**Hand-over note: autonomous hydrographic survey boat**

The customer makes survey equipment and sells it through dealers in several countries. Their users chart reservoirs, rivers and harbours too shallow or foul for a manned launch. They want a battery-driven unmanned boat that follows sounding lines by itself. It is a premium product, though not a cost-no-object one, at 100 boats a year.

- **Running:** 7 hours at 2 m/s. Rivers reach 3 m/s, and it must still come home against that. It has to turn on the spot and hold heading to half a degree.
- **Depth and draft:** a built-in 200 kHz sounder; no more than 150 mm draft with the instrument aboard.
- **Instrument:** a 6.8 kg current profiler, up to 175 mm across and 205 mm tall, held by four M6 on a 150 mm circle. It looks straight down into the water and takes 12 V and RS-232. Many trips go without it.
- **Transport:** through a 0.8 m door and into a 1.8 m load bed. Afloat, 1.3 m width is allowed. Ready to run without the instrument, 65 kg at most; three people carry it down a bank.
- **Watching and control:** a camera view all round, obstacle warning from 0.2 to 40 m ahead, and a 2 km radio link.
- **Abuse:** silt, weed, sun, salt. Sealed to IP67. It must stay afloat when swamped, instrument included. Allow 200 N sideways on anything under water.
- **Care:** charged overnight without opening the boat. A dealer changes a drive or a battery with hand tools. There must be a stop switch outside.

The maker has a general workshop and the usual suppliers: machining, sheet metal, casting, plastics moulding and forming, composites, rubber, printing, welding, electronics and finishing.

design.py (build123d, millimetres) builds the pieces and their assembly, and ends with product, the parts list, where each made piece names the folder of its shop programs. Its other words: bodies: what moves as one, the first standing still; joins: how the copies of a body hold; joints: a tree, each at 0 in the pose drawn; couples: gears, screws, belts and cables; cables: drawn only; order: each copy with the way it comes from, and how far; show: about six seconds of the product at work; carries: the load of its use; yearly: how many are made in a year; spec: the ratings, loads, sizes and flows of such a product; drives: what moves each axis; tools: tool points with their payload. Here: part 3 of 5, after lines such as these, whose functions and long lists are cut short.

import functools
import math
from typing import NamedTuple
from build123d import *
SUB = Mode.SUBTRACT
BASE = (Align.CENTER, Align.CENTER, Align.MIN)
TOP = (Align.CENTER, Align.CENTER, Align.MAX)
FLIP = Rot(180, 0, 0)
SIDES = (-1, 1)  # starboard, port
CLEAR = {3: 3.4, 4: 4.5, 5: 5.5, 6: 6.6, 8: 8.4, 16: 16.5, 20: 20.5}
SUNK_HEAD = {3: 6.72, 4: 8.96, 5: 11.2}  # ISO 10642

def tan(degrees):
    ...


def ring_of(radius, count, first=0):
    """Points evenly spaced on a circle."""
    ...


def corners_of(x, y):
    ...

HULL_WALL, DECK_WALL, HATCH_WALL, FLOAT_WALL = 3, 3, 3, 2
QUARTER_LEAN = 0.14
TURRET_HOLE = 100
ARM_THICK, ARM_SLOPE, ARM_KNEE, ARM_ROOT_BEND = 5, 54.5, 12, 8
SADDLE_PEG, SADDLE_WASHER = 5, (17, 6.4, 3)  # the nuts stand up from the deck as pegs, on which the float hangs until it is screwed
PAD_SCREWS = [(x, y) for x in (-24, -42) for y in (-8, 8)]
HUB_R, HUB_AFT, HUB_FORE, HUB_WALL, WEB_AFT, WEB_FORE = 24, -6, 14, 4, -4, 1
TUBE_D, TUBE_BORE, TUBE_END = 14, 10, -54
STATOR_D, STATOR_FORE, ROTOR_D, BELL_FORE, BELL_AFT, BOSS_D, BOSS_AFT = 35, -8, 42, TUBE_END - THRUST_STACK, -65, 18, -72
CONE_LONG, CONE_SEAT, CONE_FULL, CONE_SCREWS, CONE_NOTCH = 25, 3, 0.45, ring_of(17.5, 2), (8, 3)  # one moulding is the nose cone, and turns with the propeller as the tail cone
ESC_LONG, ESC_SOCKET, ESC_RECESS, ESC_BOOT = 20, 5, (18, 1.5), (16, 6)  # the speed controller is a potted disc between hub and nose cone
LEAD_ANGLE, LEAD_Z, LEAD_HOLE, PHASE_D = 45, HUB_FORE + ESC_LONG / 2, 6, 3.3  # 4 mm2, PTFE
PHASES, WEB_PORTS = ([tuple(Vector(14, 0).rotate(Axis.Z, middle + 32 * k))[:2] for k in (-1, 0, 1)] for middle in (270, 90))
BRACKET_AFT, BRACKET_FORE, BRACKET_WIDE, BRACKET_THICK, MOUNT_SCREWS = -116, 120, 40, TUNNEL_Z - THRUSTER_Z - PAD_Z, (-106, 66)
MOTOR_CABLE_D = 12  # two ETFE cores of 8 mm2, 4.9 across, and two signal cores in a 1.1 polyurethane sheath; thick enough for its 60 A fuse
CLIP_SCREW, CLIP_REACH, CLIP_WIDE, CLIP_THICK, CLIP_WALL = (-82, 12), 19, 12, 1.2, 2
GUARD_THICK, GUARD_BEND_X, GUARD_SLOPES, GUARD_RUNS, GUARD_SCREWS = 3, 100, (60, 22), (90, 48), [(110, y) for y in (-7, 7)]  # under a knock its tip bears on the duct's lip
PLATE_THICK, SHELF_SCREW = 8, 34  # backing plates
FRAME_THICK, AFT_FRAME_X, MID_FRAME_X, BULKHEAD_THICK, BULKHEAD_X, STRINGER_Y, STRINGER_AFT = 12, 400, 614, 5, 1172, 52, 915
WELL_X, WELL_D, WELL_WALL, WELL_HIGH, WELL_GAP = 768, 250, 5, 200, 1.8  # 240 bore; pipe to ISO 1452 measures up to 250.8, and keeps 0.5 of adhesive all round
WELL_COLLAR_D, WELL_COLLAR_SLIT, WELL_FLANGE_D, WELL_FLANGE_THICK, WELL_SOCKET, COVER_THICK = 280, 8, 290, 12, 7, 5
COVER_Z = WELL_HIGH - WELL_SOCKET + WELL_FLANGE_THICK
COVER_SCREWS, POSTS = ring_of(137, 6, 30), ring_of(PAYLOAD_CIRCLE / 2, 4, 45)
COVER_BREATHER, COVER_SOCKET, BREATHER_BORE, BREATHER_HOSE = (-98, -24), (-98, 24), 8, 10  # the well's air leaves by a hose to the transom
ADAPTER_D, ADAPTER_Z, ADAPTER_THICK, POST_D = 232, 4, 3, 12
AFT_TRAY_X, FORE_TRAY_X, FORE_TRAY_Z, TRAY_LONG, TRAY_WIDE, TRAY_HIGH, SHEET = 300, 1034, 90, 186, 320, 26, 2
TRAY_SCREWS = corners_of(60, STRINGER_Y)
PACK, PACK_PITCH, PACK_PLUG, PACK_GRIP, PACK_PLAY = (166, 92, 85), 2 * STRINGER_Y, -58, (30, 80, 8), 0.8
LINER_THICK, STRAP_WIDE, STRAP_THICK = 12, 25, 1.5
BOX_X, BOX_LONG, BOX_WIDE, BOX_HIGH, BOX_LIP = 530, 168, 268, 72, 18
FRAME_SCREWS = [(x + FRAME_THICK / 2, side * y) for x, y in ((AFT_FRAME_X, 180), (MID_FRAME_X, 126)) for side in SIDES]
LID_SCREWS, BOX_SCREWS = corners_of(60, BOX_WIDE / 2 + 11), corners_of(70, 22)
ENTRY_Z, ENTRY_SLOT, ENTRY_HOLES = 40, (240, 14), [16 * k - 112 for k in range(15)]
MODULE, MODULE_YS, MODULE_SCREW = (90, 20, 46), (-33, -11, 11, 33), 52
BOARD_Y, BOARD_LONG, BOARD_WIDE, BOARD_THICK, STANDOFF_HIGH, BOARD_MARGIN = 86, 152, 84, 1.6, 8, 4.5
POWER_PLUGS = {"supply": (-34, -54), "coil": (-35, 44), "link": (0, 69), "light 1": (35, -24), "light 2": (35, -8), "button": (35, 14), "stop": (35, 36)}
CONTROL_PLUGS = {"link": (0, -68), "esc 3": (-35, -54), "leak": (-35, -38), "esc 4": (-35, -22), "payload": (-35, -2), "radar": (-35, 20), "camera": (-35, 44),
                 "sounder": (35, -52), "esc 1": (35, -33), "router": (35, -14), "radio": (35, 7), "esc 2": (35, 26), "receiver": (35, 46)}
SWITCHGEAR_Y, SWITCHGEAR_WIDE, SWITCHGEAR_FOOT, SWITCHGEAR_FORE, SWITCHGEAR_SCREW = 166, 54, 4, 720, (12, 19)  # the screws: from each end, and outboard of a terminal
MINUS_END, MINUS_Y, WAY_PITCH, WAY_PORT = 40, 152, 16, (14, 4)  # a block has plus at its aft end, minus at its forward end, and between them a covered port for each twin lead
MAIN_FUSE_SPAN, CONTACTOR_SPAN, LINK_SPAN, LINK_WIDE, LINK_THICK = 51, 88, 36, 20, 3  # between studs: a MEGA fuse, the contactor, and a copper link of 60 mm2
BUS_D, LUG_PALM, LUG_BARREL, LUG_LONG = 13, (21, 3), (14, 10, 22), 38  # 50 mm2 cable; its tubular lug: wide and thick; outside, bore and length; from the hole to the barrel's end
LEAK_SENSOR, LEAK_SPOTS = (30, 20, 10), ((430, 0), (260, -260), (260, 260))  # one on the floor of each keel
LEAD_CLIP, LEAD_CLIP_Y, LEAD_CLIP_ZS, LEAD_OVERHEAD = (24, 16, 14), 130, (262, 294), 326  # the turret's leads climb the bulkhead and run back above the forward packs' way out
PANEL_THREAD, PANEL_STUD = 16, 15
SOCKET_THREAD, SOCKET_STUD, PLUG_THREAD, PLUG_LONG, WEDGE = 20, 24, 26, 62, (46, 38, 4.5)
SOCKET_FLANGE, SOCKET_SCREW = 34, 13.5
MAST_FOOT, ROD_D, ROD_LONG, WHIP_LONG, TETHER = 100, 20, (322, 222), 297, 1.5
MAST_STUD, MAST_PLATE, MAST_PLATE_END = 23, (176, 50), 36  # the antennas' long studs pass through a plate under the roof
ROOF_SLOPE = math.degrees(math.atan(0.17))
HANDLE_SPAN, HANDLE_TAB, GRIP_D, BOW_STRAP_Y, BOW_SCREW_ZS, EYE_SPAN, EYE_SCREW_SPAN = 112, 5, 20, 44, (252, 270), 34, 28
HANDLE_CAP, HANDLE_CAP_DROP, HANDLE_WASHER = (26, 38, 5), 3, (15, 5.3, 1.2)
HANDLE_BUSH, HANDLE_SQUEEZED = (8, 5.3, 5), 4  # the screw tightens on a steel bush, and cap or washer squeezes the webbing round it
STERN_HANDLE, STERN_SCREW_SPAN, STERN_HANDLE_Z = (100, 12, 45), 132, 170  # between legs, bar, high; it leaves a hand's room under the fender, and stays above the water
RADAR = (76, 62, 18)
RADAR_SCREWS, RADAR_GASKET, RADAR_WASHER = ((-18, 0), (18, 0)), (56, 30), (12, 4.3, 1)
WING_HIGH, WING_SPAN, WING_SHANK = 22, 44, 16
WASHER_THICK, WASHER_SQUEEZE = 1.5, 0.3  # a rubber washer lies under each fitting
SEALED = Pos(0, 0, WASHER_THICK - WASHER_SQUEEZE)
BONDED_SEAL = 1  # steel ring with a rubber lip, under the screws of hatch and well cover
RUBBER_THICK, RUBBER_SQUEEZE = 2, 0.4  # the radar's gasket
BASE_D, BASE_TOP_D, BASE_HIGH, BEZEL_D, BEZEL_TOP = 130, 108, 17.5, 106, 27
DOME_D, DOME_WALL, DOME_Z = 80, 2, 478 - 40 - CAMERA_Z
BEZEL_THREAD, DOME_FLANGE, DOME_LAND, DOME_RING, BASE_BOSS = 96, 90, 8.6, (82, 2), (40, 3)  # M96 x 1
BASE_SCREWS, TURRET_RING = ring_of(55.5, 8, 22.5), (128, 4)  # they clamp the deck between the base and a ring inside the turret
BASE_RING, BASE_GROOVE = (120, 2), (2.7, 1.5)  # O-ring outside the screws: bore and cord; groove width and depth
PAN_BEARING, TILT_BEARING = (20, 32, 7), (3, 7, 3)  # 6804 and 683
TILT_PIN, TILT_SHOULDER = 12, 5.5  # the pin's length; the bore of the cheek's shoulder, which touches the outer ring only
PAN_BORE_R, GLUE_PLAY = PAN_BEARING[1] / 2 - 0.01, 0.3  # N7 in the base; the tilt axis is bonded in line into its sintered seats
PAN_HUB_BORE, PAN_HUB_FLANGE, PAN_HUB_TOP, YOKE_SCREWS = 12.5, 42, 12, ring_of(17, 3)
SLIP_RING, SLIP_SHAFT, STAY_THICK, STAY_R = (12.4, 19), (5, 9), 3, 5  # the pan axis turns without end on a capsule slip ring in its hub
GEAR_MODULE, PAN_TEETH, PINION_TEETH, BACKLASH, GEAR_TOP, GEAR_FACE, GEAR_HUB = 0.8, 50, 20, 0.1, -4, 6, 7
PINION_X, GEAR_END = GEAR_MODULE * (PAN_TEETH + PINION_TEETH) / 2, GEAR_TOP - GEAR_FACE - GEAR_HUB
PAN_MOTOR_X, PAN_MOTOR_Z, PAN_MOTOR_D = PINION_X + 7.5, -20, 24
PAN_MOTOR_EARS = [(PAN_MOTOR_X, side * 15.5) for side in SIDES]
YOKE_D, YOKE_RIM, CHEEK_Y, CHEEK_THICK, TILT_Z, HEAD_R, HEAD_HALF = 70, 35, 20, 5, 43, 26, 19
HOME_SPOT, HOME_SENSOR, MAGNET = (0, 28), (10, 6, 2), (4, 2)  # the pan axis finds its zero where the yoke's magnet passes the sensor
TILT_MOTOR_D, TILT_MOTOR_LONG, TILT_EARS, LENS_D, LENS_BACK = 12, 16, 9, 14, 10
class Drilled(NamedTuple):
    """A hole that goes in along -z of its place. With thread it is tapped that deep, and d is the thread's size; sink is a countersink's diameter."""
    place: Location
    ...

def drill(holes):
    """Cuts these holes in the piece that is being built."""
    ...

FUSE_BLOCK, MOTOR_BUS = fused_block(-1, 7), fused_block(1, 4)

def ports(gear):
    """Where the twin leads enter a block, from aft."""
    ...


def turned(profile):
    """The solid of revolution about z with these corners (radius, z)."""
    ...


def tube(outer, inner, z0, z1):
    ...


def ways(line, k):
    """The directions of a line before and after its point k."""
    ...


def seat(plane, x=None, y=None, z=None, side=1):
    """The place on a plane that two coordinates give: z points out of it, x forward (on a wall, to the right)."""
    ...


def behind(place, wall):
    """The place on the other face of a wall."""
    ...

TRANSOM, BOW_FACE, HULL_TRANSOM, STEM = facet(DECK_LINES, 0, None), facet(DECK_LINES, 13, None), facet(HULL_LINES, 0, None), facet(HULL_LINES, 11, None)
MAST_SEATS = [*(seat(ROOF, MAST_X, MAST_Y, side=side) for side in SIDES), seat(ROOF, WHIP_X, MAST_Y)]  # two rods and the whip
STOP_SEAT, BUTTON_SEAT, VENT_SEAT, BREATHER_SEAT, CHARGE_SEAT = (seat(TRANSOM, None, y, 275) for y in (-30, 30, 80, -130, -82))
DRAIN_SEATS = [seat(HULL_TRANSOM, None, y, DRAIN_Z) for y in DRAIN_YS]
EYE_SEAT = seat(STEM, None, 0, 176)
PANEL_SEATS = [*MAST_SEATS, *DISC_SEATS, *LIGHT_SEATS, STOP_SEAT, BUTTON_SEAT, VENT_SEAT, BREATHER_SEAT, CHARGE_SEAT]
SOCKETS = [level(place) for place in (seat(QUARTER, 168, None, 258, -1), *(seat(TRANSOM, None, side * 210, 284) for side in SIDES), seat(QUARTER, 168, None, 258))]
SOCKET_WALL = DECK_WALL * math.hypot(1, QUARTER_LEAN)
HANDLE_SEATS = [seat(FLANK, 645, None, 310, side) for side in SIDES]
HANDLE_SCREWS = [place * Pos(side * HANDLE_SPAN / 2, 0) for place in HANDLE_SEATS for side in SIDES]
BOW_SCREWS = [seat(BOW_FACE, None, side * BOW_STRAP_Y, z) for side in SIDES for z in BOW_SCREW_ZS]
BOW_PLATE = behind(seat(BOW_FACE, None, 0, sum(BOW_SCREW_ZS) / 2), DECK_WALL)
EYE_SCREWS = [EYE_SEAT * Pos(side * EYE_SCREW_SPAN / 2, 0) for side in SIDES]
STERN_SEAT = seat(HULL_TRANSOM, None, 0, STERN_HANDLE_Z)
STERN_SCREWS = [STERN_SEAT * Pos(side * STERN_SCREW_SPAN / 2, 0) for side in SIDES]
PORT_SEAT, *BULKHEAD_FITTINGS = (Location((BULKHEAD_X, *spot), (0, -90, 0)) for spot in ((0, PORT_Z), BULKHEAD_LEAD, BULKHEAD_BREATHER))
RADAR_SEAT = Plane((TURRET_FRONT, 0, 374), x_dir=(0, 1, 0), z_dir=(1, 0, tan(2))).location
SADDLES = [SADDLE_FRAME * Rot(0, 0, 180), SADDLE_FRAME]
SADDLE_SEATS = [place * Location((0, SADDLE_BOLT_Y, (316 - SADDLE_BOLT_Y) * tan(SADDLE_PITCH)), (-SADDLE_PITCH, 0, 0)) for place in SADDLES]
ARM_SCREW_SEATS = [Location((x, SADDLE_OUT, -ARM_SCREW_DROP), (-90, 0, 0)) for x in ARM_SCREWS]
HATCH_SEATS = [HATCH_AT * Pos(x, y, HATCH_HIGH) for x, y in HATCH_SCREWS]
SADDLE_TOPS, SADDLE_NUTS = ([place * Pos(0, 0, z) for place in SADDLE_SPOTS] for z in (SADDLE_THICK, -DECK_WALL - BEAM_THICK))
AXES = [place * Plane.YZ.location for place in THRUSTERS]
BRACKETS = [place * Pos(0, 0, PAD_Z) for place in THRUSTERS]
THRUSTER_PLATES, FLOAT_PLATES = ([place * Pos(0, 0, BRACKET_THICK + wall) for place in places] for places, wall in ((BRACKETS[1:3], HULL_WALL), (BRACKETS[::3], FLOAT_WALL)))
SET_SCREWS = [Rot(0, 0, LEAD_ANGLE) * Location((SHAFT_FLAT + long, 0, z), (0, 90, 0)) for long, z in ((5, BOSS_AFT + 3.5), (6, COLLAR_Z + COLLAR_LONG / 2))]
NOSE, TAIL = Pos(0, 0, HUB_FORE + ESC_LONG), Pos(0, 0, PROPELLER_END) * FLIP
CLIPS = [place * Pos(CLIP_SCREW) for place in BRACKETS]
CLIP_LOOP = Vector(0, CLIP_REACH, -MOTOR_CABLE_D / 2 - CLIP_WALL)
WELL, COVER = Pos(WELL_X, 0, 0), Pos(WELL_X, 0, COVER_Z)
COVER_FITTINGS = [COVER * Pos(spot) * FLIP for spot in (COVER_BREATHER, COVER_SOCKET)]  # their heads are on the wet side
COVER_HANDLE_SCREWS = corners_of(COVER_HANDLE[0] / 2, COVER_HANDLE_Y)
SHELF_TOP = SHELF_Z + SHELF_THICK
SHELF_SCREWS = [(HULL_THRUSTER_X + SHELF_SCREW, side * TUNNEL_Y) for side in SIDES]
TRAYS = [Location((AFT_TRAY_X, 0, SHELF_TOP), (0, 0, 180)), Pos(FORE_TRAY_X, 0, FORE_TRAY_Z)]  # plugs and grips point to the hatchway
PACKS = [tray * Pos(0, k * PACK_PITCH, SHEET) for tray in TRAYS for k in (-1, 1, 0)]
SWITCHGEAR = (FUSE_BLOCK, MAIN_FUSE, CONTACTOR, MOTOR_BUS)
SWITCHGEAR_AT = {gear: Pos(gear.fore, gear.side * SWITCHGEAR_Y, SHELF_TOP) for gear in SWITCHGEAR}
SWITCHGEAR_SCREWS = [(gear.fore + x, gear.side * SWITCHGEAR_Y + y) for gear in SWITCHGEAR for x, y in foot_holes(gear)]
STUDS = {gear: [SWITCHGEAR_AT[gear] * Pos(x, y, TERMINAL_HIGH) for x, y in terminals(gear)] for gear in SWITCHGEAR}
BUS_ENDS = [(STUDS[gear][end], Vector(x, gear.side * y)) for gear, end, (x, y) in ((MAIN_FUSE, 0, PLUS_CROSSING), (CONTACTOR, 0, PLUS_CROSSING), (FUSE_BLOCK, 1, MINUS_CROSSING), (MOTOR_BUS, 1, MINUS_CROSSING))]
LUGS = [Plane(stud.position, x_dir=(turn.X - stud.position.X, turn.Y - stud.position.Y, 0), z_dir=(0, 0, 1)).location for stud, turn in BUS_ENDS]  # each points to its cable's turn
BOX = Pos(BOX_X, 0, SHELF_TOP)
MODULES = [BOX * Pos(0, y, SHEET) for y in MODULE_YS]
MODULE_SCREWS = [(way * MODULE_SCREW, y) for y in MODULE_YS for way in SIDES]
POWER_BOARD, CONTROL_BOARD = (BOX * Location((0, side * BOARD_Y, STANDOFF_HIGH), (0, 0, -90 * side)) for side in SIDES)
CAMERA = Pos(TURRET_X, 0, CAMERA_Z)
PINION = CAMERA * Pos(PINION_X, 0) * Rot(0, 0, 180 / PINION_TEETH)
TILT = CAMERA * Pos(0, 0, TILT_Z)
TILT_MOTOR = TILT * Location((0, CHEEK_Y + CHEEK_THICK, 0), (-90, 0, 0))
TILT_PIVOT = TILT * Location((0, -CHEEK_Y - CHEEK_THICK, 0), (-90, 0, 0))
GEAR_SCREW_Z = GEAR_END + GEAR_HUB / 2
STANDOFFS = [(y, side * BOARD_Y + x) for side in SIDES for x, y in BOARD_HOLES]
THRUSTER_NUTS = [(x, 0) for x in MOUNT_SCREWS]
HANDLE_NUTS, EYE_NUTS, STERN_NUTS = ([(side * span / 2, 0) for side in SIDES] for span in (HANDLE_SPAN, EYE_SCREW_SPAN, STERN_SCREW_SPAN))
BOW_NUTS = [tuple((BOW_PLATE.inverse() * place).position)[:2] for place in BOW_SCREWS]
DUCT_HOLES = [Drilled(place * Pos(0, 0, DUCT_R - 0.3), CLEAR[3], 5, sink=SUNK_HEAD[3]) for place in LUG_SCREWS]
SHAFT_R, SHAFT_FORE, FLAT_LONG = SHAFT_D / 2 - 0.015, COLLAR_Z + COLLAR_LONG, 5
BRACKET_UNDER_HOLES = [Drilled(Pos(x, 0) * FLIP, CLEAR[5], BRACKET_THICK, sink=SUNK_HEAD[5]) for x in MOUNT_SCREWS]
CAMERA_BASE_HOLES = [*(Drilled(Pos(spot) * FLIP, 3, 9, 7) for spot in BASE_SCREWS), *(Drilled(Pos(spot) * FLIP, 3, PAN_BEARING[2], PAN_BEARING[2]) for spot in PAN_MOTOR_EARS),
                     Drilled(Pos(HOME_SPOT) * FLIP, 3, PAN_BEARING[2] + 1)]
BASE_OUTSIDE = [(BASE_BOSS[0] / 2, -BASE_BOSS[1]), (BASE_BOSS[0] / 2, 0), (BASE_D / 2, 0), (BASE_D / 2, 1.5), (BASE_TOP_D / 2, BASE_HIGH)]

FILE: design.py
BASE_INSIDE = [(BEZEL_THREAD / 2, BASE_HIGH), (BEZEL_THREAD / 2, DOME_LAND), (DOME_RING[0] / 2 + DOME_RING[1] + 0.1, DOME_LAND), (DOME_RING[0] / 2 + DOME_RING[1] + 0.1, PAN_BEARING[2]),
               (PAN_BORE_R + 0.4, PAN_BEARING[2]), (PAN_BORE_R, PAN_BEARING[2] - 0.4), (PAN_BORE_R, 0), (14.5, 0), (14.5, -BASE_BOSS[1])]


def make_camera_base():
    with BuildPart() as base:
        add(turned(BASE_OUTSIDE + BASE_INSIDE))
        add(tube(sum(BASE_RING) + BASE_GROOVE[0], sum(BASE_RING) - BASE_GROOVE[0], 0, BASE_GROOVE[1]), mode=SUB)
        drill(CAMERA_BASE_HOLES)
    return base.part


TURRET_RING_HOLES = [Drilled(Pos(x, y, TURRET_RING[1]), CLEAR[3], TURRET_RING[1] + 2) for x, y in BASE_SCREWS]


def make_turret_ring():
    """It backs the deck under the camera's O-ring, all round."""
    with BuildPart() as ring:
        add(tube(TURRET_RING[0], TURRET_HOLE, 0, TURRET_RING[1]))
        drill(TURRET_RING_HOLES)
    return ring.part


BEZEL_FOOT, BEZEL_UNDER, BEZEL_BORE, BEZEL_RELIEF = DOME_LAND + DOME_WALL, BASE_HIGH + 0.3, DOME_D + 0.6, 2
BEZEL_HOLES = [Drilled(Pos(x, y, BEZEL_TOP), 4, 7) for x, y in ring_of(48, 2)]  # for a pin spanner


def make_bezel():
    """It screws into the base and presses the dome on its O-ring."""
    thread = BEZEL_THREAD / 2
    with BuildPart() as bezel:
        add(turned([(BEZEL_BORE / 2, BEZEL_FOOT), (thread - 0.7, BEZEL_FOOT), (thread, BEZEL_FOOT + 0.7), (thread, BEZEL_UNDER - BEZEL_RELIEF), (thread - 0.8, BEZEL_UNDER - BEZEL_RELIEF), (thread - 0.8, BEZEL_UNDER),
                    (BEZEL_D / 2, BEZEL_UNDER), (BEZEL_D / 2, BEZEL_UNDER + 3), (BEZEL_BORE / 2 + 3, BEZEL_TOP), (BEZEL_BORE / 2, BEZEL_TOP)]))
        drill(BEZEL_HOLES)
    return bezel.part


def make_dome():
    r = DOME_D / 2
    with BuildPart() as dome:
        with BuildSketch(Plane.XZ):
            with BuildLine():
                Polyline((r - DOME_WALL, DOME_Z), (r - DOME_WALL, DOME_LAND), (DOME_FLANGE / 2, DOME_LAND), (DOME_FLANGE / 2, BEZEL_FOOT), (r, BEZEL_FOOT), (r, DOME_Z))
                for radius in (r, r - DOME_WALL):
                    CenterArc((0, DOME_Z), radius, 0, 90)
                Line((0, DOME_Z + r), (0, DOME_Z + r - DOME_WALL))
            make_face()
        revolve(axis=Axis.Z)
    return dome.part


PAN_HUB_HOLES = [Drilled(Pos(x, y, PAN_HUB_TOP), 3, 4, 4) for x, y in YOKE_SCREWS]
PAN_SEAT_R, PAN_TAIL_R, PAN_FLAT = PAN_BEARING[0] / 2 + 0.004, PAN_BEARING[0] / 2 - 0.03, 9.5
PAN_HUB_OUTSIDE = [(PAN_TAIL_R - 0.5, GEAR_END), (PAN_TAIL_R, GEAR_END + 0.5), (PAN_TAIL_R, -0.5), (PAN_SEAT_R, 0), (PAN_SEAT_R, PAN_BEARING[2]), (11.5, PAN_BEARING[2]), (11.5, PAN_HUB_TOP - 4),
                   (PAN_HUB_FLANGE / 2, PAN_HUB_TOP - 4), (PAN_HUB_FLANGE / 2, PAN_HUB_TOP - 0.4), (PAN_HUB_FLANGE / 2 - 0.4, PAN_HUB_TOP)]

def make_pan_hub():
    with BuildPart() as hub:
        add(turned([*PAN_HUB_OUTSIDE, (PAN_HUB_BORE / 2, PAN_HUB_TOP), (PAN_HUB_BORE / 2, GEAR_END)]))
        with Locations((-PAN_FLAT - 2, 0, GEAR_SCREW_Z)):
            Box(4, PAN_BEARING[0], FLAT_LONG, mode=SUB)
        drill(PAN_HUB_HOLES)
    return hub.part


def gear_outline(teeth):
    """Involute teeth of 20 degrees, the first on +x."""
    pitch = GEAR_MODULE * teeth / 2
    base, root, tip = pitch * math.cos(math.radians(20)), pitch - 1.25 * GEAR_MODULE, pitch + GEAR_MODULE

    def flank_point(r, k, side):
        pressure = math.acos(min(base / r, 1))
        half = math.pi / (2 * teeth) - BACKLASH / (2 * pitch) + tan(20) - math.radians(20) - math.tan(pressure) + pressure
        return Vector(r, 0).rotate(Axis.Z, 360 * k / teeth + side * math.degrees(half))

    edges = []
    for k in range(teeth):
        rise, fall = ([flank_point(r, k, side) for r in (root, pitch, tip)] for side in SIDES)
        edges += [Edge.make_three_point_arc(*rise), Edge.make_line(rise[2], fall[2]), Edge.make_three_point_arc(*fall[::-1]), Edge.make_line(fall[0], flank_point(root, k + 1, -1))]
    return Face(Wire(edges))


GEAR_HUB_D, GEAR_SPACER_D, PINION_HUB_D, PINION_BORE, PINION_FLAT = 32, 23, 13, 5, 1.5
GEAR_HOLE, PINION_HOLE = (Drilled(Location((-d / 2, 0, GEAR_SCREW_Z), (0, -90, 0)), 3, deep, deep) for d, deep in ((GEAR_HUB_D, 6.5), (PINION_HUB_D, 5)))


def gear(teeth, hub, bore, spacer, hole):
    with BuildPart() as wheel:
        with BuildSketch(Plane.XY.offset(GEAR_TOP)):
            add(gear_outline(teeth))
        extrude(amount=-GEAR_FACE)
        add(tube(hub, bore, GEAR_END, GEAR_TOP - GEAR_FACE))
        if spacer:
            add(tube(spacer, bore, GEAR_TOP, 0))
        Cylinder(bore / 2, -2 * GEAR_END, mode=SUB)
        drill([hole])
    return wheel.part


def make_pan_gear():
    return gear(PAN_TEETH, GEAR_HUB_D, PAN_BEARING[0], GEAR_SPACER_D, GEAR_HOLE)


def make_pan_pinion():
    return gear(PINION_TEETH, PINION_HUB_D, PINION_BORE, 0, PINION_HOLE)


def make_pan_motor():
    with BuildPart() as motor:
        with BuildSketch(Plane.XY.offset(PAN_MOTOR_Z)):
            with Locations((PAN_MOTOR_X, 0)):
                SlotOverall(38, 7, rotation=90)
        extrude(amount=-1)
        with Locations((PAN_MOTOR_X, 0, PAN_MOTOR_Z)):
            Cylinder(PAN_MOTOR_D / 2, 19, align=TOP)
        with Locations((PINION_X, 0, PAN_MOTOR_Z)):
            Cylinder(4.2, 1.5, align=BASE)
        drill([Drilled(Pos(PINION_X, 0, PAN_MOTOR_Z + 1.5), PINION_BORE + 0.04, 6), *(Drilled(Pos(x, y, PAN_MOTOR_Z), CLEAR[3], 1) for x, y in PAN_MOTOR_EARS)])
    return motor.part


def make_motor_shaft(d, z0, z1, flat_from, flats):
    """A stepper's output shaft, with flats at these x from flat_from to its end at z1."""
    with BuildPart() as shaft:
        add(tube(d - 0.02, 0, z0, z1))
        with Locations([(x + math.copysign(1, x), 0, (flat_from + z1) / 2) for x in flats]):
            Box(2, d, abs(z1 - flat_from), mode=SUB)
    return shaft.part


def make_slip_ring():
    with BuildPart() as capsule:
        add(tube(SLIP_RING[0], 0, GEAR_END, GEAR_END + SLIP_RING[1]))
        drill([Drilled(Pos(0, 0, GEAR_END) * FLIP, SLIP_SHAFT[0] + 0.04, 4)])
    return capsule.part


def make_ring_stay():
    """It lies under the pan motor's ears, and keeps the slip ring's shaft from turning."""
    with BuildPart() as stay:
        with BuildSketch(Plane.XY.offset(PAN_MOTOR_Z - 1)):
            for ear in PAN_MOTOR_EARS:
                SlotCenterPoint(Vector(ear) / 2, ear, 2 * STAY_R)
            for d, spots in ((PAN_MOTOR_D + 0.6, [(PAN_MOTOR_X, 0)]), (SLIP_SHAFT[0] + GLUE_PLAY, [(0, 0)]), (CLEAR[3], PAN_MOTOR_EARS)):
                with Locations(spots):
                    Circle(d / 2, mode=SUB)
        extrude(amount=-STAY_THICK)
    return stay.part


def make_pillar():
    with BuildPart() as pillar:
        with BuildSketch():
            RegularPolygon(2.75, 6, major_radius=False)
        extrude(amount=PAN_MOTOR_Z)
        Cylinder(1.5, 6, align=BASE)
        drill([Drilled(Pos(0, 0, PAN_MOTOR_Z) * FLIP, 3, 8)])
    return pillar.part


def make_yoke():
    r, floor = YOKE_D / 2, PAN_HUB_TOP + 2
    with BuildPart() as yoke:
        add(turned([(PAN_HUB_BORE / 2 + 4, PAN_HUB_TOP), (PAN_HUB_FLANGE / 2 + 0.2, PAN_HUB_TOP), (PAN_HUB_FLANGE / 2 + 0.2, PAN_HUB_TOP - 2), (r, PAN_HUB_TOP - 2), (r, YOKE_RIM), (r - 2, YOKE_RIM),
                    (r - 2, floor), (PAN_HUB_BORE / 2 + 4, floor)]))
        for side in SIDES:
            with BuildSketch(Plane.XZ.offset(side * (CHEEK_Y + CHEEK_THICK / 2))):
                with Locations((0, TILT_Z)):
                    Circle(TILT_EARS + 4)
                    Rectangle(2 * TILT_EARS + 8, TILT_Z - floor, align=(Align.CENTER, Align.MAX))
            extrude(amount=CHEEK_THICK / 2, both=True)
        with BuildSketch(Plane.YZ):
            with Locations((0, YOKE_RIM + 4)):
                Circle(13)
        extrude(amount=r, mode=SUB)  # the lens looks down through this notch
        motor, pivot = CAMERA.inverse() * TILT_MOTOR, CAMERA.inverse() * TILT_PIVOT * FLIP
        drill([*(Drilled(Pos(x, y, floor), CLEAR[3], 3) for x, y in YOKE_SCREWS), Drilled(motor, TILT_MOTOR_D + 0.4, CHEEK_THICK),
               Drilled(pivot, TILT_BEARING[1] + GLUE_PLAY, TILT_BEARING[2], sink=TILT_BEARING[1] + 1), Drilled(pivot, TILT_SHOULDER, CHEEK_THICK),
               *(Drilled(motor * Pos(side * TILT_EARS, 0), 1.8, CHEEK_THICK) for side in SIDES), Drilled(Pos(*HOME_SPOT, PAN_HUB_TOP - 2) * FLIP, MAGNET[0] + GLUE_PLAY, MAGNET[1])])
    return yoke.part


TILT_SHAFT_END = -TILT_MOTOR_LONG - 7


def make_camera_head():
    motor, pin_deep = TILT.inverse() * TILT_MOTOR, TILT_PIN - CHEEK_THICK - CHEEK_Y + HEAD_HALF
    with BuildPart() as head:
        Sphere(HEAD_R)
        Box(2 * HEAD_R, 2 * HEAD_HALF, 2 * HEAD_R, mode=Mode.INTERSECT)
        drill([Drilled(motor, TILT_MOTOR_D + 1.5, TILT_MOTOR_LONG + 0.5), Drilled(Location((HEAD_R, 0, 0), (0, 90, 0)), LENS_D + GLUE_PLAY, HEAD_R - LENS_BACK),
               Drilled(Location((HEAD_R, -3, 0), (0, 90, 0)), 4, 2 * HEAD_R), Drilled(Location((0, -HEAD_HALF, 0), (90, 0, 0)), TILT_BEARING[0] + GLUE_PLAY, pin_deep + 1, sink=TILT_BEARING[0] + 1)])
        with BuildSketch(Plane(motor)):
            Circle(1.5 + GLUE_PLAY / 2)
            with Locations((-2 - GLUE_PLAY / 2, 0)):
                Rectangle(2, 4, mode=SUB)
        extrude(amount=TILT_SHAFT_END, mode=SUB)
    return head.part


def make_camera_module():
    with BuildPart() as module:
        add(turned([(0, 0), (LENS_D / 2, 0), (LENS_D / 2, HEAD_R - LENS_BACK), (LENS_D / 2 - 2, HEAD_R - LENS_BACK), (LENS_D / 2 - 3, HEAD_R - LENS_BACK - 1), (0, HEAD_R - LENS_BACK - 0.5)]))
    return module.part


def make_tilt_motor():
    with BuildPart() as motor:
        Cylinder(TILT_MOTOR_D / 2, TILT_MOTOR_LONG, align=TOP)
        with BuildSketch():
            SlotOverall(2 * TILT_EARS + 6, 6)
            Circle(TILT_MOTOR_D / 2 + 0.5)
        extrude(amount=1.5)
        drill([Drilled(Pos(0, 0, -TILT_MOTOR_LONG) * FLIP, 3.04, 4), *(Drilled(Pos(side * TILT_EARS, 0, 1.5), 2.4, 1.5) for side in SIDES)])
    return motor.part


# ================================================================ Fittings
def panel_fitting(head, stud=PANEL_STUD):
    """A round fitting with these corners above the skin, on a solid M16 stud."""
    with BuildPart() as fitting:
        add(turned([(0, -stud), (PANEL_THREAD / 2, -stud), (PANEL_THREAD / 2, 0), *head]))
    return fitting.part


def make_gnss_antenna():
    with BuildPart() as disc:
        add(panel_fitting([(28, 0), (28, 3), (31, 5), (31, 17), (0, 17)]))
        fillet(disc.faces().sort_by(Axis.Z)[-1].edges(), 5)
    return disc.part


def upright(foot, profile):
    """An antenna on its swivel foot, which is set so that it stands upright on the sloping roof."""
    with BuildPart() as mast:
        add(panel_fitting([(foot, 0), (foot, 4), (0, 4)], MAST_STUD))
        add(Rot(0, ROOF_SLOPE, 0) * turned([(0, 2), *profile]))
    return mast.part


def make_antenna_foot():
    with BuildPart() as foot:
        add(upright(12, [(10, 2), (10, 22), (12, 30), (12, 52), (10, 62), (10, MAST_FOOT - 18), (10.5, MAST_FOOT - 16), (10.5, MAST_FOOT), (0, MAST_FOOT)]))
        drill([Drilled(Rot(0, ROOF_SLOPE, 0) * Pos(0, 0, MAST_FOOT), PANEL_THREAD, PANEL_STUD + 3)])
    return foot.part


def make_rod_antenna(long):
    r = ROD_D / 2
    return panel_fitting([(r + 0.5, 0), (r + 0.5, 22), (r, 22), (r, long - 22), (r + 1.5, long - 22), (r + 1.5, long - 2), (r - 0.5, long), (0, long)])


def make_whip_antenna():
    return upright(10, [(7, 2), (7, 30), (6, 34), (4, 100), (3, 110), (2.5, WHIP_LONG - 18), (3.8, WHIP_LONG - 16), (3.8, WHIP_LONG - 2), (2, WHIP_LONG), (0, WHIP_LONG)])


def make_antenna_cap():
    """The socket's rain cap, on a tether whose eye is the foot's sealing washer."""
    with BuildPart() as cap:
        add(tube(24, PANEL_THREAD, 0, WASHER_THICK))
        with BuildSketch(Plane.XZ):
            with BuildLine():
                Spline((-11, 0.9), (-19, 7), (-21, 24), (-15, 42), tangents=((-1, 0), (0.6, 1)))
            trace(line_width=1.8)
        extrude(amount=2.5, both=True)
        with Locations(Location((-13.5, 0, 34), (0, 90 + ROOF_SLOPE, 0))):
            Cylinder(9, 9)
    return cap.part


def make_side_light():
    with BuildPart() as light:
        with BuildSketch():
            Ellipse(45, 19)
        extrude(amount=4)
        with BuildSketch(Plane.XY.offset(3)):
            Ellipse(34, 15)
            split(bisect_by=Plane.XZ, keep=Keep.BOTTOM)
        revolve(axis=Axis((0, 0, 3), (1, 0, 0)), revolution_arc=180)
        Cylinder(PANEL_THREAD / 2, PANEL_STUD, align=TOP)
    return light.part


def make_radar():
    wide, high, deep = RADAR
    with BuildPart() as radar:
        with BuildSketch():
            RectangleRounded(wide, high, 6)
        extrude(amount=deep - 4)
        with BuildSketch(Plane.XY.offset(deep - 4)):
            RectangleRounded(wide - 3, high - 3, 5)
            with Locations(corners_of(wide / 2 - 5, high / 2 - 5)):
                Circle(6, mode=SUB)
        extrude(amount=4)
        with Locations([(x, y, deep - 4) for x, y in corners_of(wide / 2 - 6, high / 2 - 6)]):
            Cylinder(2.8, 2, align=BASE)
        drill([Drilled(Pos(spot) * FLIP, 4, 9) for spot in RADAR_SCREWS])
    return radar.part


def make_radar_gasket():
    with BuildPart() as gasket:
        with BuildSketch():
            RectangleRounded(*RADAR_GASKET, 6)
            Circle(CLEAR[PANEL_THREAD] / 2, mode=SUB)
            with Locations(RADAR_SCREWS):
                Circle(CLEAR[4] / 2, mode=SUB)
        extrude(amount=RUBBER_THICK)
    return gasket.part


def make_socket_wedge():
    """One on each face of the leaning wall, so that socket and nut stand level."""
    wide, high, thick = WEDGE
    with BuildPart() as wedge:
        with BuildSketch(Plane.XY.offset(thick)):
            RectangleRounded(wide, high, 3)
            Circle(CLEAR[SOCKET_THREAD] / 2, mode=SUB)
        extrude(amount=-2 * thick)
        split(bisect_by=Plane((0, 0, 0), z_dir=(0, QUARTER_LEAN, 1)))
    return wedge.part


def make_socket():
    with BuildPart() as socket:
        add(turned([(0, -SOCKET_STUD), (SOCKET_THREAD / 2, -SOCKET_STUD), (SOCKET_THREAD / 2, 3), (PLUG_THREAD / 2, 3), (PLUG_THREAD / 2, 17), (0, 17)]))
        with BuildSketch():
            RectangleRounded(SOCKET_FLANGE, SOCKET_FLANGE, 3)
        extrude(amount=3)
        with Locations([(x, y, 3) for x, y in corners_of(SOCKET_SCREW, SOCKET_SCREW)]):
            Cone(2.5, 1.8, 1.6, align=BASE)  # the heads of the flange's own screws
    return socket.part


def make_plug():
    with BuildPart() as plug:
        add(turned([(0, 17), (PLUG_THREAD / 2, 17), (PLUG_THREAD / 2, 5), (16.5, 5), (16.5, 25), (14.5, 27), (14.5, 44), (12, 46), (12, PLUG_LONG - 6), (7, PLUG_LONG), (0, PLUG_LONG)]))
        with Locations((0, 0, 8)):
            with PolarLocations(17, 12):
                Cylinder(1.8, 15, align=BASE, mode=SUB)
    return plug.part


def make_dust_cap():
    """It hangs from its tether while the plug is in."""
    with BuildPart() as cap:
        add(tube(31, PLUG_THREAD, 3, 3 + TETHER))
        with BuildSketch(Plane.YZ):
            Polygon((-14, 3), (-18.6, 3), (-18.6, 25), (-32, 25), (-32, 26.5), (-17.2, 26.5), (-17.2, 3 + TETHER), (-14, 3 + TETHER), align=None)
        extrude(amount=2.5, both=True)
        add(Pos(0, -43, 25) * turned([(0, 0), (14, 0), (14, 12), (11, 12), (11, 2), (0, 2)]))
    return cap.part


def make_wing_screw():
    with BuildPart() as knob:
        add(turned([(0, -WING_SHANK), (3, -WING_SHANK), (3, 0), (7, 0), (7, 3), (5.5, 5), (5.5, 11), (8, 15), (8, WING_HIGH - 2), (6, WING_HIGH), (0, WING_HIGH)]))
        with BuildSketch(Plane.XY.offset(WING_HIGH - 7)):
            Ellipse(WING_SPAN / 2, 7)
        extrude(amount=6)
    return knob.part


def grip(start, middle, end):
    """The rubber sleeve of a handle."""
    path = Edge.make_three_point_arc(start, middle, end)
    return Solid.sweep(Face(Wire.make_circle(GRIP_D / 2, Plane(path @ 0, z_dir=path % 0))), Wire([path]))


def make_side_handle():
    half = HANDLE_SPAN / 2
    with BuildPart() as handle:
        for side in SIDES:
            with BuildSketch():
                with Locations((side * half, -6)):
                    RectangleRounded(26, 44, 4)
            extrude(amount=HANDLE_TAB)
            for x, y, z, wide, thick, twist in ((half, -24, 2.8, 24, 4, 0), (half + 3, -38, 7, 15, 5, 30), (half - 8, -58, 11, 12, 8, 40)):
                with BuildSketch(Plane((side * x, y, z), x_dir=(1, 0, 0), z_dir=(0, -1, 0))):
                    Rectangle(wide, thick, rotation=side * twist)
            loft()
        add(grip((3 - half, -50, GRIP_D / 2 + 0.5), (0, -74, GRIP_D / 2 + 0.5), (half - 3, -50, GRIP_D / 2 + 0.5)))
        drill([Drilled(Pos(side * half, 0, HANDLE_TAB), HANDLE_BUSH[0], HANDLE_TAB) for side in SIDES])
    return handle.part


HANDLE_CAP_HOLES = [Drilled(Pos(0, 0, HANDLE_CAP[2]), CLEAR[5], HANDLE_CAP[2] + 3, sink=SUNK_HEAD[5])]


def make_handle_cap():
    with BuildPart() as cap:
        with BuildSketch():
            with Locations((0, -HANDLE_CAP_DROP)):
                RectangleRounded(*HANDLE_CAP[:2], 4)
        extrude(amount=HANDLE_CAP[2])
        drill(HANDLE_CAP_HOLES)
    return cap.part


def make_bow_handle():
    foot, knee = (seat(BOW_FACE, None, 0, z) for z in (244, 290))
    inner, outer = ([tuple((place * Pos(0, 0, out)).position)[::2] for place in (foot, knee)] for out in (0, HANDLE_TAB))
    with BuildPart() as handle:
        for side in SIDES:
            with BuildSketch(Plane.XZ.offset(side * BOW_STRAP_Y)):
                Polygon(*inner, (1473, 297), (1432, 318), (1433, 322), (1476, 301), *outer[::-1], align=None)
            extrude(amount=10, both=True)
        add(grip((1440, -BOW_STRAP_Y - 3, 319), (1412, 0, 324), (1440, BOW_STRAP_Y + 3, 319)))
        drill([Drilled(place * Pos(0, 0, HANDLE_TAB), HANDLE_BUSH[0], HANDLE_TAB) for place in BOW_SCREWS])
    return handle.part


def make_bow_eye():
    with BuildPart() as eye:
        with BuildSketch():
            Ellipse(EYE_SCREW_SPAN / 2 + 8, EYE_SPAN / 2 + 10)
        extrude(amount=HANDLE_TAB)
        with BuildSketch(Plane.XY.offset(3)):
            with Locations((0, EYE_SPAN / 2)):
                Circle(4)
        revolve(axis=Axis((0, 0, 3), (1, 0, 0)), revolution_arc=180)
        drill([Drilled(Pos(side * EYE_SCREW_SPAN / 2, 0, HANDLE_TAB), CLEAR[5], HANDLE_TAB, sink=SUNK_HEAD[5]) for side in SIDES])
    return eye.part


def make_stern_handle():
    """A fixed bar on two feet, for the carrier at the stern."""
    span, bar, high = STERN_HANDLE
    with BuildPart() as handle:
        with BuildSketch():
            with Locations([(side * (span + STERN_SCREW_SPAN) / 4, 0) for side in SIDES]):
                RectangleRounded(34, 26, 6)
        extrude(amount=HANDLE_TAB)
        with BuildLine(Plane.XZ):
            FilletPolyline((-span / 2, 0), (-span / 2, high - bar / 2), (span / 2, high - bar / 2), (span / 2, 0), radius=1.5 * bar)
        with BuildSketch():
            with Locations((-span / 2, 0)):
                Circle(bar / 2)
        sweep()
        drill([Drilled(Pos(x, y, HANDLE_TAB), CLEAR[5], HANDLE_TAB, sink=SUNK_HEAD[5]) for x, y in STERN_NUTS])
    return handle.part


def make_stop_switch():
    return panel_fitting([(12, 0), (12, 8), (7, 8), (7, 13), (15, 13), (15, 18), (11, 22), (0, 23)])


def make_cap_fitting(high):
    """Push button, vent, drain or capped socket."""
    return panel_fitting([(11, 0), (11, high - 1.5), (9.5, high), (0, high)])


def make_breather():
    """An open skin fitting; the hose pushes into its stud."""
    with BuildPart() as fitting:
        add(make_cap_fitting(4))
        drill([Drilled(Pos(0, 0, 4), BREATHER_BORE, PANEL_STUD + 4)])
    return fitting.part


# ================================================================ Standard parts
def make_screw(kind, d, long):
    r = d / 2
    heads = {"sunk": lambda: [(r, (d - SUNK_HEAD[d]) / 2), (SUNK_HEAD[d] / 2, 0)], "button": lambda: [(r, 0), (0.95 * d, 0), (0.95 * d, 0.12 * d), (0.75 * d, 0.36 * d), (0.38 * d, 0.55 * d)],
             "cap": lambda: [(r, 0), (0.75 * d + 0.5, 0), (0.75 * d + 0.5, d)], "pan": lambda: [(r, 0), (0.95 * d, 0), (0.95 * d, 0.45 * d), (0.62 * d, 0.83 * d)], "set": lambda: [(r, 0)]}
    head = heads[kind]()
    with BuildPart() as screw:
        add(turned([(0, -long), (0.8 * r, -long), (r, 0.2 * r - long), *head, (0, head[-1][1])]))
        with BuildSketch(Plane.XY.offset(head[-1][1])):
            RegularPolygon(0.27 * d, 6, major_radius=False)
        extrude(amount=-0.4 * d, mode=SUB)
    return screw.part


def make_nut(d, flats, high):
    with BuildPart() as nut:
        with BuildSketch():
            RegularPolygon(flats / 2, 6, major_radius=False)
            Circle(d / 2, mode=SUB)
        extrude(amount=high)
    return nut.part


def make_bush(outer, inner, z0, z1):
    """Insert, stand-off, dowel, magnet, washer or bearing ring."""
    with BuildPart() as bush:
        add(tube(outer, inner, z0, z1))
    return bush.part


def make_clinch_nut(d, shank, body, high):
    with BuildPart() as nut:
        add(turned([(d / 2, -0.9), (shank / 2, -0.9), (shank / 2, 0), (body / 2, 0), (body / 2, high), (d / 2, high)]))
    return nut.part


def make_o_ring(bore, cord):
    with BuildPart() as ring:
        Torus((bore + cord) / 2, cord / 2)
    return ring.part


def make_gland():
    with BuildPart() as gland:
        add(turned([(3.2, -PANEL_STUD), (8, -PANEL_STUD), (8, 0), (10.9, 0), (10.9, 3.5), (7.6, 3.5), (7.6, 5.5), (10.6, 5.5), (10.6, 20), (7.6, 25), (3.2, 25)]))
    return gland.part


# ================================================================ Where the fasteners go; z points out of the hole
def on(places, *spots):
    """Each of these spots on each of these places."""
    return [place * (spot if isinstance(spot, Location) else Pos(spot)) for place in places for spot in spots]


def at(spots, z):
    return [Pos(x, y, z) for x, y in spots]


def under(spots, z):
    return [place * FLIP for place in at(spots, z)]


HANDLE_PLATES, EYE_PLATE, STERN_PLATE = [behind(place, DECK_WALL) for place in HANDLE_SEATS], behind(EYE_SEAT, HULL_WALL), behind(STERN_SEAT, HULL_WALL)
BACKING_PLATES = {**{f"{name}-{k + 1}": (place, nuts) for name, places, nuts in (("Thruster plate", THRUSTER_PLATES, THRUSTER_NUTS), ("Float plate", FLOAT_PLATES, THRUSTER_NUTS), ("Handle plate", HANDLE_PLATES, HANDLE_NUTS))
                     for k, place in enumerate(places)},
                  "Bow plate-1": (BOW_PLATE, BOW_NUTS), "Eye plate-1": (EYE_PLATE, EYE_NUTS), "Stern plate-1": (STERN_PLATE, STERN_NUTS)}
PLATE_NUTS = [(plate, place * nut) for plate, (place, spots) in BACKING_PLATES.items() for nut in under(spots, PLATE_THICK)]
COVER_SEALS = on([COVER], *at(POSTS, COVER_THICK), *under(COVER_HANDLE_SCREWS, 0))
HANDLE_CAPS, HANDLE_WASHERS = (on(places, (0, 0, HANDLE_SQUEEZED)) for places in (HANDLE_SCREWS, BOW_SCREWS))
RADAR_WASHERS = [behind(place, DECK_WALL) for place in on([RADAR_SEAT], *RADAR_SCREWS)]
TURRET_RING_Z = -DECK_WALL - TURRET_RING[1]
SCREW_SEATS = {
    "Rotor set screw": on(AXES, SET_SCREWS[0]),
    "Collar set screw": on(AXES, SET_SCREWS[1]),
    "Propeller screw": on(on(AXES, TAIL), *at(CONE_SCREWS, CONE_SEAT)),
    "Duct screw": on(AXES, *(hole.place for hole in DUCT_HOLES)),
    "Nose screw": on(on(AXES, NOSE), *at(CONE_SCREWS, CONE_SEAT)),
    "Insert": on(BRACKETS, *PAD_SCREWS),
    "Pad screw": on(BRACKETS, *at(PAD_SCREWS, BRACKET_THICK - 0.2)),
    "Mount screw": on(BRACKETS, *(hole.place for hole in BRACKET_UNDER_HOLES)),
    "Guard screw": on(BRACKETS, *under(GUARD_SCREWS, -GUARD_THICK)),
    "Clip screw": on(BRACKETS, *under([CLIP_SCREW], -CLIP_THICK)),
    "Arm screw": on(SADDLES, *on(ARM_SCREW_SEATS, (0, 0, ARM_THICK))),
    "Wing screw": on(HATCH_SEATS, (0, 0, BONDED_SEAL)) + on(SADDLE_TOPS, (0, 0, SADDLE_WASHER[2])),
    "Handle screw": on(HANDLE_CAPS, (0, 0, HANDLE_CAP[2])),
    "Strap screw": on(HANDLE_WASHERS, (0, 0, HANDLE_WASHER[2])),
    "Radar screw": on(RADAR_WASHERS, (0, 0, RADAR_WASHER[2])),
    "Panel nut": [behind(place, wall) for places, wall in ((MAST_SEATS, DECK_WALL + PLATE_THICK), (PANEL_SEATS[len(MAST_SEATS):], DECK_WALL), (DRAIN_SEATS, HULL_WALL), (BULKHEAD_FITTINGS, BULKHEAD_THICK),
                                                           (COVER_FITTINGS, COVER_THICK)) for place in places],
    "Socket nut": [behind(place, SOCKET_WALL + WEDGE[2]) for place in SOCKETS],
    "Eye screw": on(EYE_SCREWS + STERN_SCREWS, (0, 0, HANDLE_TAB)),
    "Cover screw": on([COVER], *at(COVER_SCREWS, COVER_THICK)),
    "Payload screw": on(COVER_SEALS[:4], (0, 0, BONDED_SEAL)),
    "Grip screw": on(COVER_SEALS[4:], (0, 0, BONDED_SEAL)),
    "Post screw": on([WELL], *under(POSTS, ADAPTER_Z)),
    "Aft tray screw": on(TRAYS[:1], *at(TRAY_SCREWS, SHEET + LINER_THICK)),
    "Tray screw": on(TRAYS[1:], *at(TRAY_SCREWS, SHEET + LINER_THICK)),
    "Shelf screw": at(FRAME_SCREWS, SHELF_TOP),
    "Shelf foot screw": at(SHELF_SCREWS, SHELF_TOP),
    "Switchgear screw": at(SWITCHGEAR_SCREWS, SHELF_TOP + SWITCHGEAR_FOOT),
    "Terminal nut": on([stud for gear in SWITCHGEAR for stud in STUDS[gear]], (0, 0, LINK_THICK)),
    "Box screw": on([BOX], *at(BOX_SCREWS, SHEET)),
    "Clinch nut": on([BOX], *under(LID_SCREWS, BOX_HIGH - SHEET)),
    "Module nut": on([BOX], *under(MODULE_SCREWS, 0)),
    "Lid screw": on([BOX], *at(LID_SCREWS, BOX_HIGH + SHEET)),
    "Module screw": on([BOX], *at(MODULE_SCREWS, 2 * SHEET)),
    "Stand-off": on([BOX], *STANDOFFS),
    "Board screw": on([BOX], *at(STANDOFFS, STANDOFF_HIGH + BOARD_THICK)),
    "Camera screw": on([CAMERA], *under(BASE_SCREWS, TURRET_RING_Z)),
    "Pan motor screw": on([CAMERA], *under(PAN_MOTOR_EARS, PAN_MOTOR_Z - 1 - STAY_THICK)),
    "Yoke screw": on([CAMERA], *at(YOKE_SCREWS, PAN_HUB_TOP + 2)),
    "Tilt motor screw": on([TILT_MOTOR], *((side * TILT_EARS, 0, 1.5) for side in SIDES)),
    "Gear set screw": [CAMERA * Location((-PAN_FLAT - 6, 0, GEAR_SCREW_Z), (0, -90, 0))],
    "Pinion set screw": [PINION * Location((-PINION_FLAT - 5, 0, GEAR_SCREW_Z), (0, -90, 0))],
}
SOCKET_FACES = on(SOCKETS, Pos(0, 0, WEDGE[2]) * SEALED)
WASHER_SEATS = [*PANEL_SEATS[len(MAST_SEATS):], *DRAIN_SEATS, *BULKHEAD_FITTINGS, *COVER_FITTINGS]
WEDGES = [*SOCKETS, *(behind(place, SOCKET_WALL) for place in SOCKETS)]
SLEEVES = on(AXES, Pos(0, 0, WEB_FORE), Pos(0, 0, TUBE_END) * FLIP)
DRIVER_AT = CAMERA * Pos(-36, 0) * FLIP


# ================================================================ Cables
def cable(d, *corners, bend=0, finish="black rubber"):
    """A cable along these corners, each a point or (body, point), bent at 3.3 diameters, or at bend where it hangs free."""
    bodies, points = zip(*((c[0], Vector(c[1])) if isinstance(c, tuple) and isinstance(c[0], str) else ("boat", Vector(c)) for c in corners))
    through = [(bodies[0], points[0], ways(points, 0)[0])]
    for k in range(1, len(points) - 1):
        before, after = ways(points, k)
        room = [(points[n] - points[k]).length * (0.98 if n in (0, len(points) - 1) else 0.49) for n in (k - 1, k + 1)]
        reach = min((bend or 3.3 * d) * tan(before.get_angle(after) / 2), *room)
        through += [(bodies[k], points[k] - before * reach, before), (bodies[k], points[k] + after * reach, after)]
    through.append((bodies[-1], points[-1], ways(points, len(points) - 1)[0]))
    return {"d": d, "finish": finish, "through": [[body, [round(v, 2) for v in point], [round(v, 4) for v in way]] for body, point, way in through]}


def point(place, x=0, y=0, z=0):
    return (place * Pos(x, y, z)).position


LEAD_LEVEL = SHELF_TOP + ENTRY_Z  # leads run at this height inside the control box and round it


def out_of_box(start, way, hole, straight=11):
    """From a board's plug or a module's end out through a hole of the control box's aft (-1) or forward (1) entry plate."""
    y, wall = ENTRY_HOLES[hole], BOX_X + way * BOX_LONG / 2
    inside = (start.X, start.Y, LEAD_LEVEL) if start.Z < LEAD_LEVEL - 1 else (start.X + way * 12, start.Y, LEAD_LEVEL)
    return start, inside, (wall - way * straight, y, LEAD_LEVEL), (wall + way * 20, y, LEAD_LEVEL)


def power_plug(name):
    return point(POWER_BOARD, *POWER_PLUGS[name], BOARD_THICK)

def control_plug(name):
    return point(CONTROL_BOARD, *CONTROL_PLUGS[name], BOARD_THICK)


def module_end(k, way, y=0):
    return point(MODULES[k], way * MODULE[0] / 2, y, ENTRY_Z - SHEET)


def way_port(block, k):
    return point(SWITCHGEAR_AT[block], *ports(block)[k], block.high + WAY_PORT[1])


def arch(d, a, b, z, finish="black rubber"):
    """A link between two upright terminals."""
    return cable(d, a, (a.X, a.Y, z), (b.X, b.Y, z), b, finish=finish)


def aft(d, start, hole, lane, *rest):
    """A lead that leaves the control box aft, and runs sideways to this y, clear of the aft packs' way out."""
    way = out_of_box(start, -1, hole)
    return cable(d, *way, (way[-1][0], lane, LEAD_LEVEL), *rest)


def to_stern_fitting(start, hole, place, lane):
    stud = MAST_STUD if place in MAST_SEATS else PANEL_STUD
    under_it = point(place, z=-stud - 30)
    return aft(4, start, hole, lane, (390, lane, LEAD_LEVEL), (320, lane, 240), (min(under_it.X + 50, 250), lane, 240), under_it, point(place * SEALED, z=-stud))


def forward(d, start, hole, z, *rest):
    way = out_of_box(start, 1, hole)
    return cable(d, *way, (*way[-1][:2], z), *rest)


def over_forward_packs(side, offset, end):
    """Along the side foam, up the bulkhead through its clips, and back under the foredeck to below a plug in the turret."""
    x, y = BULKHEAD_X - LEAD_CLIP[2] / 2 - 1, side * LEAD_CLIP_Y + offset
    return (1124, side * 192 + offset, 222), (x, y, 222), (x, y, LEAD_OVERHEAD), (end.X, end.Y, LEAD_OVERHEAD)


def leak_cables():
    """The probes of the outer keels are plugged into the middle one, in parallel with it."""
    (x, _), *outer = LEAK_SPOTS
    top = HULL_WALL + LEAK_SENSOR[2]
    return [cable(3, *out_of_box(control_plug("leak"), -1, 12), (426, 80, 104), (x, 0, 60), (x, 0, top)),
            *(cable(3, (*spot, top), (*spot, 76), (x + 6, spot[1], 76), (x + 6, spot[1], 108), (x + 6, side * 100, 108), (x + 6, side * 6, 70), (x + 6, side * 6, top)) for side, spot in zip(SIDES, outer))]


def thruster_cables():
    """For each thruster: the stator's three wires to its speed controller, the controller's cable to the plug, and inside the boat its supply and its throttle signal."""
    cables = []
    for k, (axis, clip, socket) in enumerate(zip(AXES, CLIPS, SOCKET_FACES)):
        side, floating, lead = -1 if k < 2 else 1, k in (0, 3), axis * Rot(0, 0, LEAD_ANGLE)
        run, plug, rear = point(lead, 68, 0, LEAD_Z), point(socket, z=PLUG_LONG), point(socket, z=-SOCKET_STUD)
        held = point(clip, *CLIP_LOOP)
        if floating:
            loop = [(88, held.Y, held.Z), (20, side * 490, 108), (27, side * 496, 200), (106, side * 462, 246), point(socket, z=PLUG_LONG + 42)]
        else:
            loop = [(10, held.Y, held.Z), (-42, side * 190, 122), (-72, side * 208, 200), point(socket, z=PLUG_LONG + 42)]
        cables += [cable(PHASE_D, point(axis, x, y, STATOR_FORE), point(axis, x, y, HUB_FORE - ESC_SOCKET)) for x, y in PHASES]
        mouth, tail = (held + Vector(way * CLIP_WIDE / 2, 0, 0) for way in (1, -1))
        outside = cable(MOTOR_CABLE_D, tail, *loop, plug, bend=300)
        outside["through"][:0] = cable(MOTOR_CABLE_D, point(lead, HUB_R + ESC_BOOT[1], 0, LEAD_Z), run, run - Vector(42, 0, 0))["through"][:-1] + cable(MOTOR_CABLE_D, mouth, tail)["through"][:1]
        bus, lane, z = way_port(MOTOR_BUS, k), 162, 226 + (MOTOR_CABLE_D + 1) * k
        clear = point(socket, z=-SOCKET_STUD - 45)
        across_stern = [(clear.X, lane, z)] if side < 0 else []
        cables += [outside, cable(MOTOR_CABLE_D, bus, (bus.X, bus.Y, z), (520, lane, z), (260, lane, z), *across_stern, clear, rear)]
        cables.append(aft(3.5, control_plug(f"esc {k + 1}"), (10, 11, 13, 14)[k], side * 190, (370, side * 190, LEAD_LEVEL), (240, side * 190, 228), clear - Vector(0, 0, 8), point(socket, 0, -7, -SOCKET_STUD)))
    return cables


def battery_cables():
    cables = []
    for k, pack in enumerate(PACKS):
        plug, end, y, z = point(pack, PACK_PLUG, 0, PACK[2] + 8), way_port(FUSE_BLOCK, 1 + k), -178 - 10 * (k % 3), (252, 220)[k // 3]
        cables.append(cable(9, plug, (plug.X, plug.Y, z), (plug.X + (30, -30)[k // 3], y, z), (end.X + (-70, 70)[k // 3], y, z), (end.X, end.Y, z), end))
    end = way_port(FUSE_BLOCK, 0)
    return [*cables, cable(8, end, (end.X, end.Y, 228), (180, end.Y, 228), point(CHARGE_SEAT, z=-PANEL_STUD - 50), point(CHARGE_SEAT * SEALED, z=-PANEL_STUD))]


def bus_cables():
    """From lug to lug: plus crosses behind the control box, from main fuse to contactor; minus before it, from fuse block to motor bus."""
    ends = [point(lug, LUG_LONG, 0, LUG_BARREL[0] / 2 + 0.5) for lug in LUGS]
    turns = [(turn.X, turn.Y, end.Z) for (_, turn), end in zip(BUS_ENDS, ends)]
    return [cable(BUS_D, ends[k], turns[k], turns[k + 1], ends[k + 1], finish=finish) for k, finish in ((0, "red rubber"), (2, "black rubber"))]


def camera_cables():
    def here(x, y, z, body="boat"):
        return body, point(CAMERA, x, y, z)

    pan, beside, ring_top = "camera yoke", CHEEK_Y + CHEEK_THICK + 1.4, GEAR_END + SLIP_RING[1]
    return [cable(2.5, here(-36, 10, -10), here(-36, 10, -52), here(PAN_MOTOR_X, 0, -52), here(PAN_MOTOR_X, 0, PAN_MOTOR_Z - 19)),
            cable(1.5, here(-32, 13, -10), here(-32, 13, -24), here(*HOME_SPOT, -24), here(*HOME_SPOT, PAN_BEARING[2])),
            cable(3, here(-36, -8, -10), here(-36, -8, -40), here(0, 0, -40), here(0, 0, GEAR_END - SLIP_SHAFT[1])),
            cable(1.2, here(1, -2, ring_top, pan), here(1, -2, 15.4, pan), here(-30.5, -3, 17, pan), here(-30.5, -3, TILT_Z, "camera head"), here(LENS_BACK, -3, TILT_Z, "camera head")),
            cable(2.5, here(1, 2, ring_top, pan), here(1, 2, 15.4, pan), here(-14, 3, 15.6, pan), here(-24, 16, 17, pan), here(-16, beside, 19, pan),
                  here(0, beside, 20, pan), here(0, beside, TILT_Z - TILT_MOTOR_D / 2 - 0.5, pan))]


# ================================================================ Order of assembly
UP, DOWN, AHEAD, ASTERN = (0, 0, 1), (0, 0, -1), (1, 0, 0), (-1, 0, 0)


def copies(name, count=0):
    return [f"{name}-{k + 1}" for k in range(count or len(SCREW_SEATS[name]))]


def put(names, way=UP, travel=60):
    """way: a direction, or a place along whose z the copy comes."""
    way = Plane(way).z_dir if isinstance(way, Location) else way
    return {"put": [names] if isinstance(names, str) else names, "from": [round(v, 5) for v in way], "travel": travel}


def fit(name, places, travel=30):
    return [put(copy, place, travel) for copy, place in zip(copies(name, len(places)), places)]


def screws(name, part=0, parts=1, travel=22):
    """The steps for the screws of that name, or for one of several equal shares of them."""
    steps = fit(name, SCREW_SEATS[name], travel)
    return steps[part * len(steps) // parts:(part + 1) * len(steps) // parts]


def group(name, *steps):
    return {"group": name, "steps": list(steps)}


PROPELLERS = ("Left propeller-1", "Left propeller-2", "Right propeller-1", "Right propeller-2")
ARMS = ("Starboard arm-1", "Port arm-1")


def with_nuts(plate):
    return group(plate, put(plate), *(put(f"Plate nut-{k + 1}", place * FLIP, 20) for k, (owner, place) in enumerate(PLATE_NUTS) if owner == plate))


def thruster_steps(k):
    n = k + 1
    return [group(f"rotor {n}", put(f"Rotor-{n}"), put(f"Shaft-{n}", ASTERN, 90), *screws("Rotor set screw", k, 4), put(f"Thrust runner-{2 * n}", AHEAD, 80)),
            group(f"duct {n}", put(f"Duct-{n}"), *screws("Insert", k, 4)),
            group(f"thruster {n}", put(f"Stator base-{n}"), put(copies("Lead bush", 12)[3 * k:3 * n], AHEAD), put(f"Stator-{n}", ASTERN), put(f"Sleeve-{2 * n - 1}", AHEAD), put(f"Sleeve-{2 * n}", ASTERN),
                  put(f"Thrust washer-{2 * n - 1}", AHEAD), put(f"Thrust washer-{2 * n}", ASTERN), put(f"@rotor {n}", ASTERN, 90), put(f"Thrust runner-{2 * n - 1}", AHEAD),
                  put(f"Collar-{n}", AHEAD), *screws("Collar set screw", k, 4), put(f"Speed controller-{n}", AHEAD), put(f"Nose cone-{n}", AHEAD), *screws("Nose screw", k, 4, 36),
                  put(f"@duct {n}", ASTERN, 80), *screws("Duct screw", k, 4), put(f"Bracket-{n}"), *screws("Pad screw", k, 4), put(f"Cable clip-{n}", DOWN, 15), *screws("Clip screw", k, 4),
                  put(PROPELLERS[k], ASTERN, 120), put(f"Tail cone-{n}", ASTERN), *screws("Propeller screw", k, 4))]


def mount_thruster(k):
    return [put(f"@thruster {k + 1}", DOWN, 120), *screws("Mount screw", k, 4), put(f"Weed guard-{k + 1}", DOWN, 120), *screws("Guard screw", k, 4)]


def float_steps(k):
    n = k + 1
    return group(f"float {n}", put(ARMS[k]), put(copies("Float foam", 4)[2 * k:2 * n], DOWN), put(f"@float hull {n}", DOWN), put(f"Saddle-{n}", (0, -SIDES[k], 0)), put(f"Saddle pad-{n}", SADDLE_SEATS[k] * FLIP, 8),
                 *screws("Arm screw", k, 2), *mount_thruster(3 * k))


def pack_steps():
    """Each pack is lowered through the hatchway, carried in along the middle, and set into its pocket."""
    steps = []
    for k, pack in enumerate(PACKS):
        (x, y, z), (over, well) = pack.position, ((SHELF_TOP + BOX_HIGH + 6, BOX_X + 9), (COVER_Z + 9, WELL_X + 32))[k // 3]
        steps.append({"put": [f"Battery-{k + 1}"], "path": [[0, 0, round(over - z)], *([[0, round(-y), 0]] if round(y) else []), [round(well - x), 0, 0], [0, 0, 200]]})
    return steps
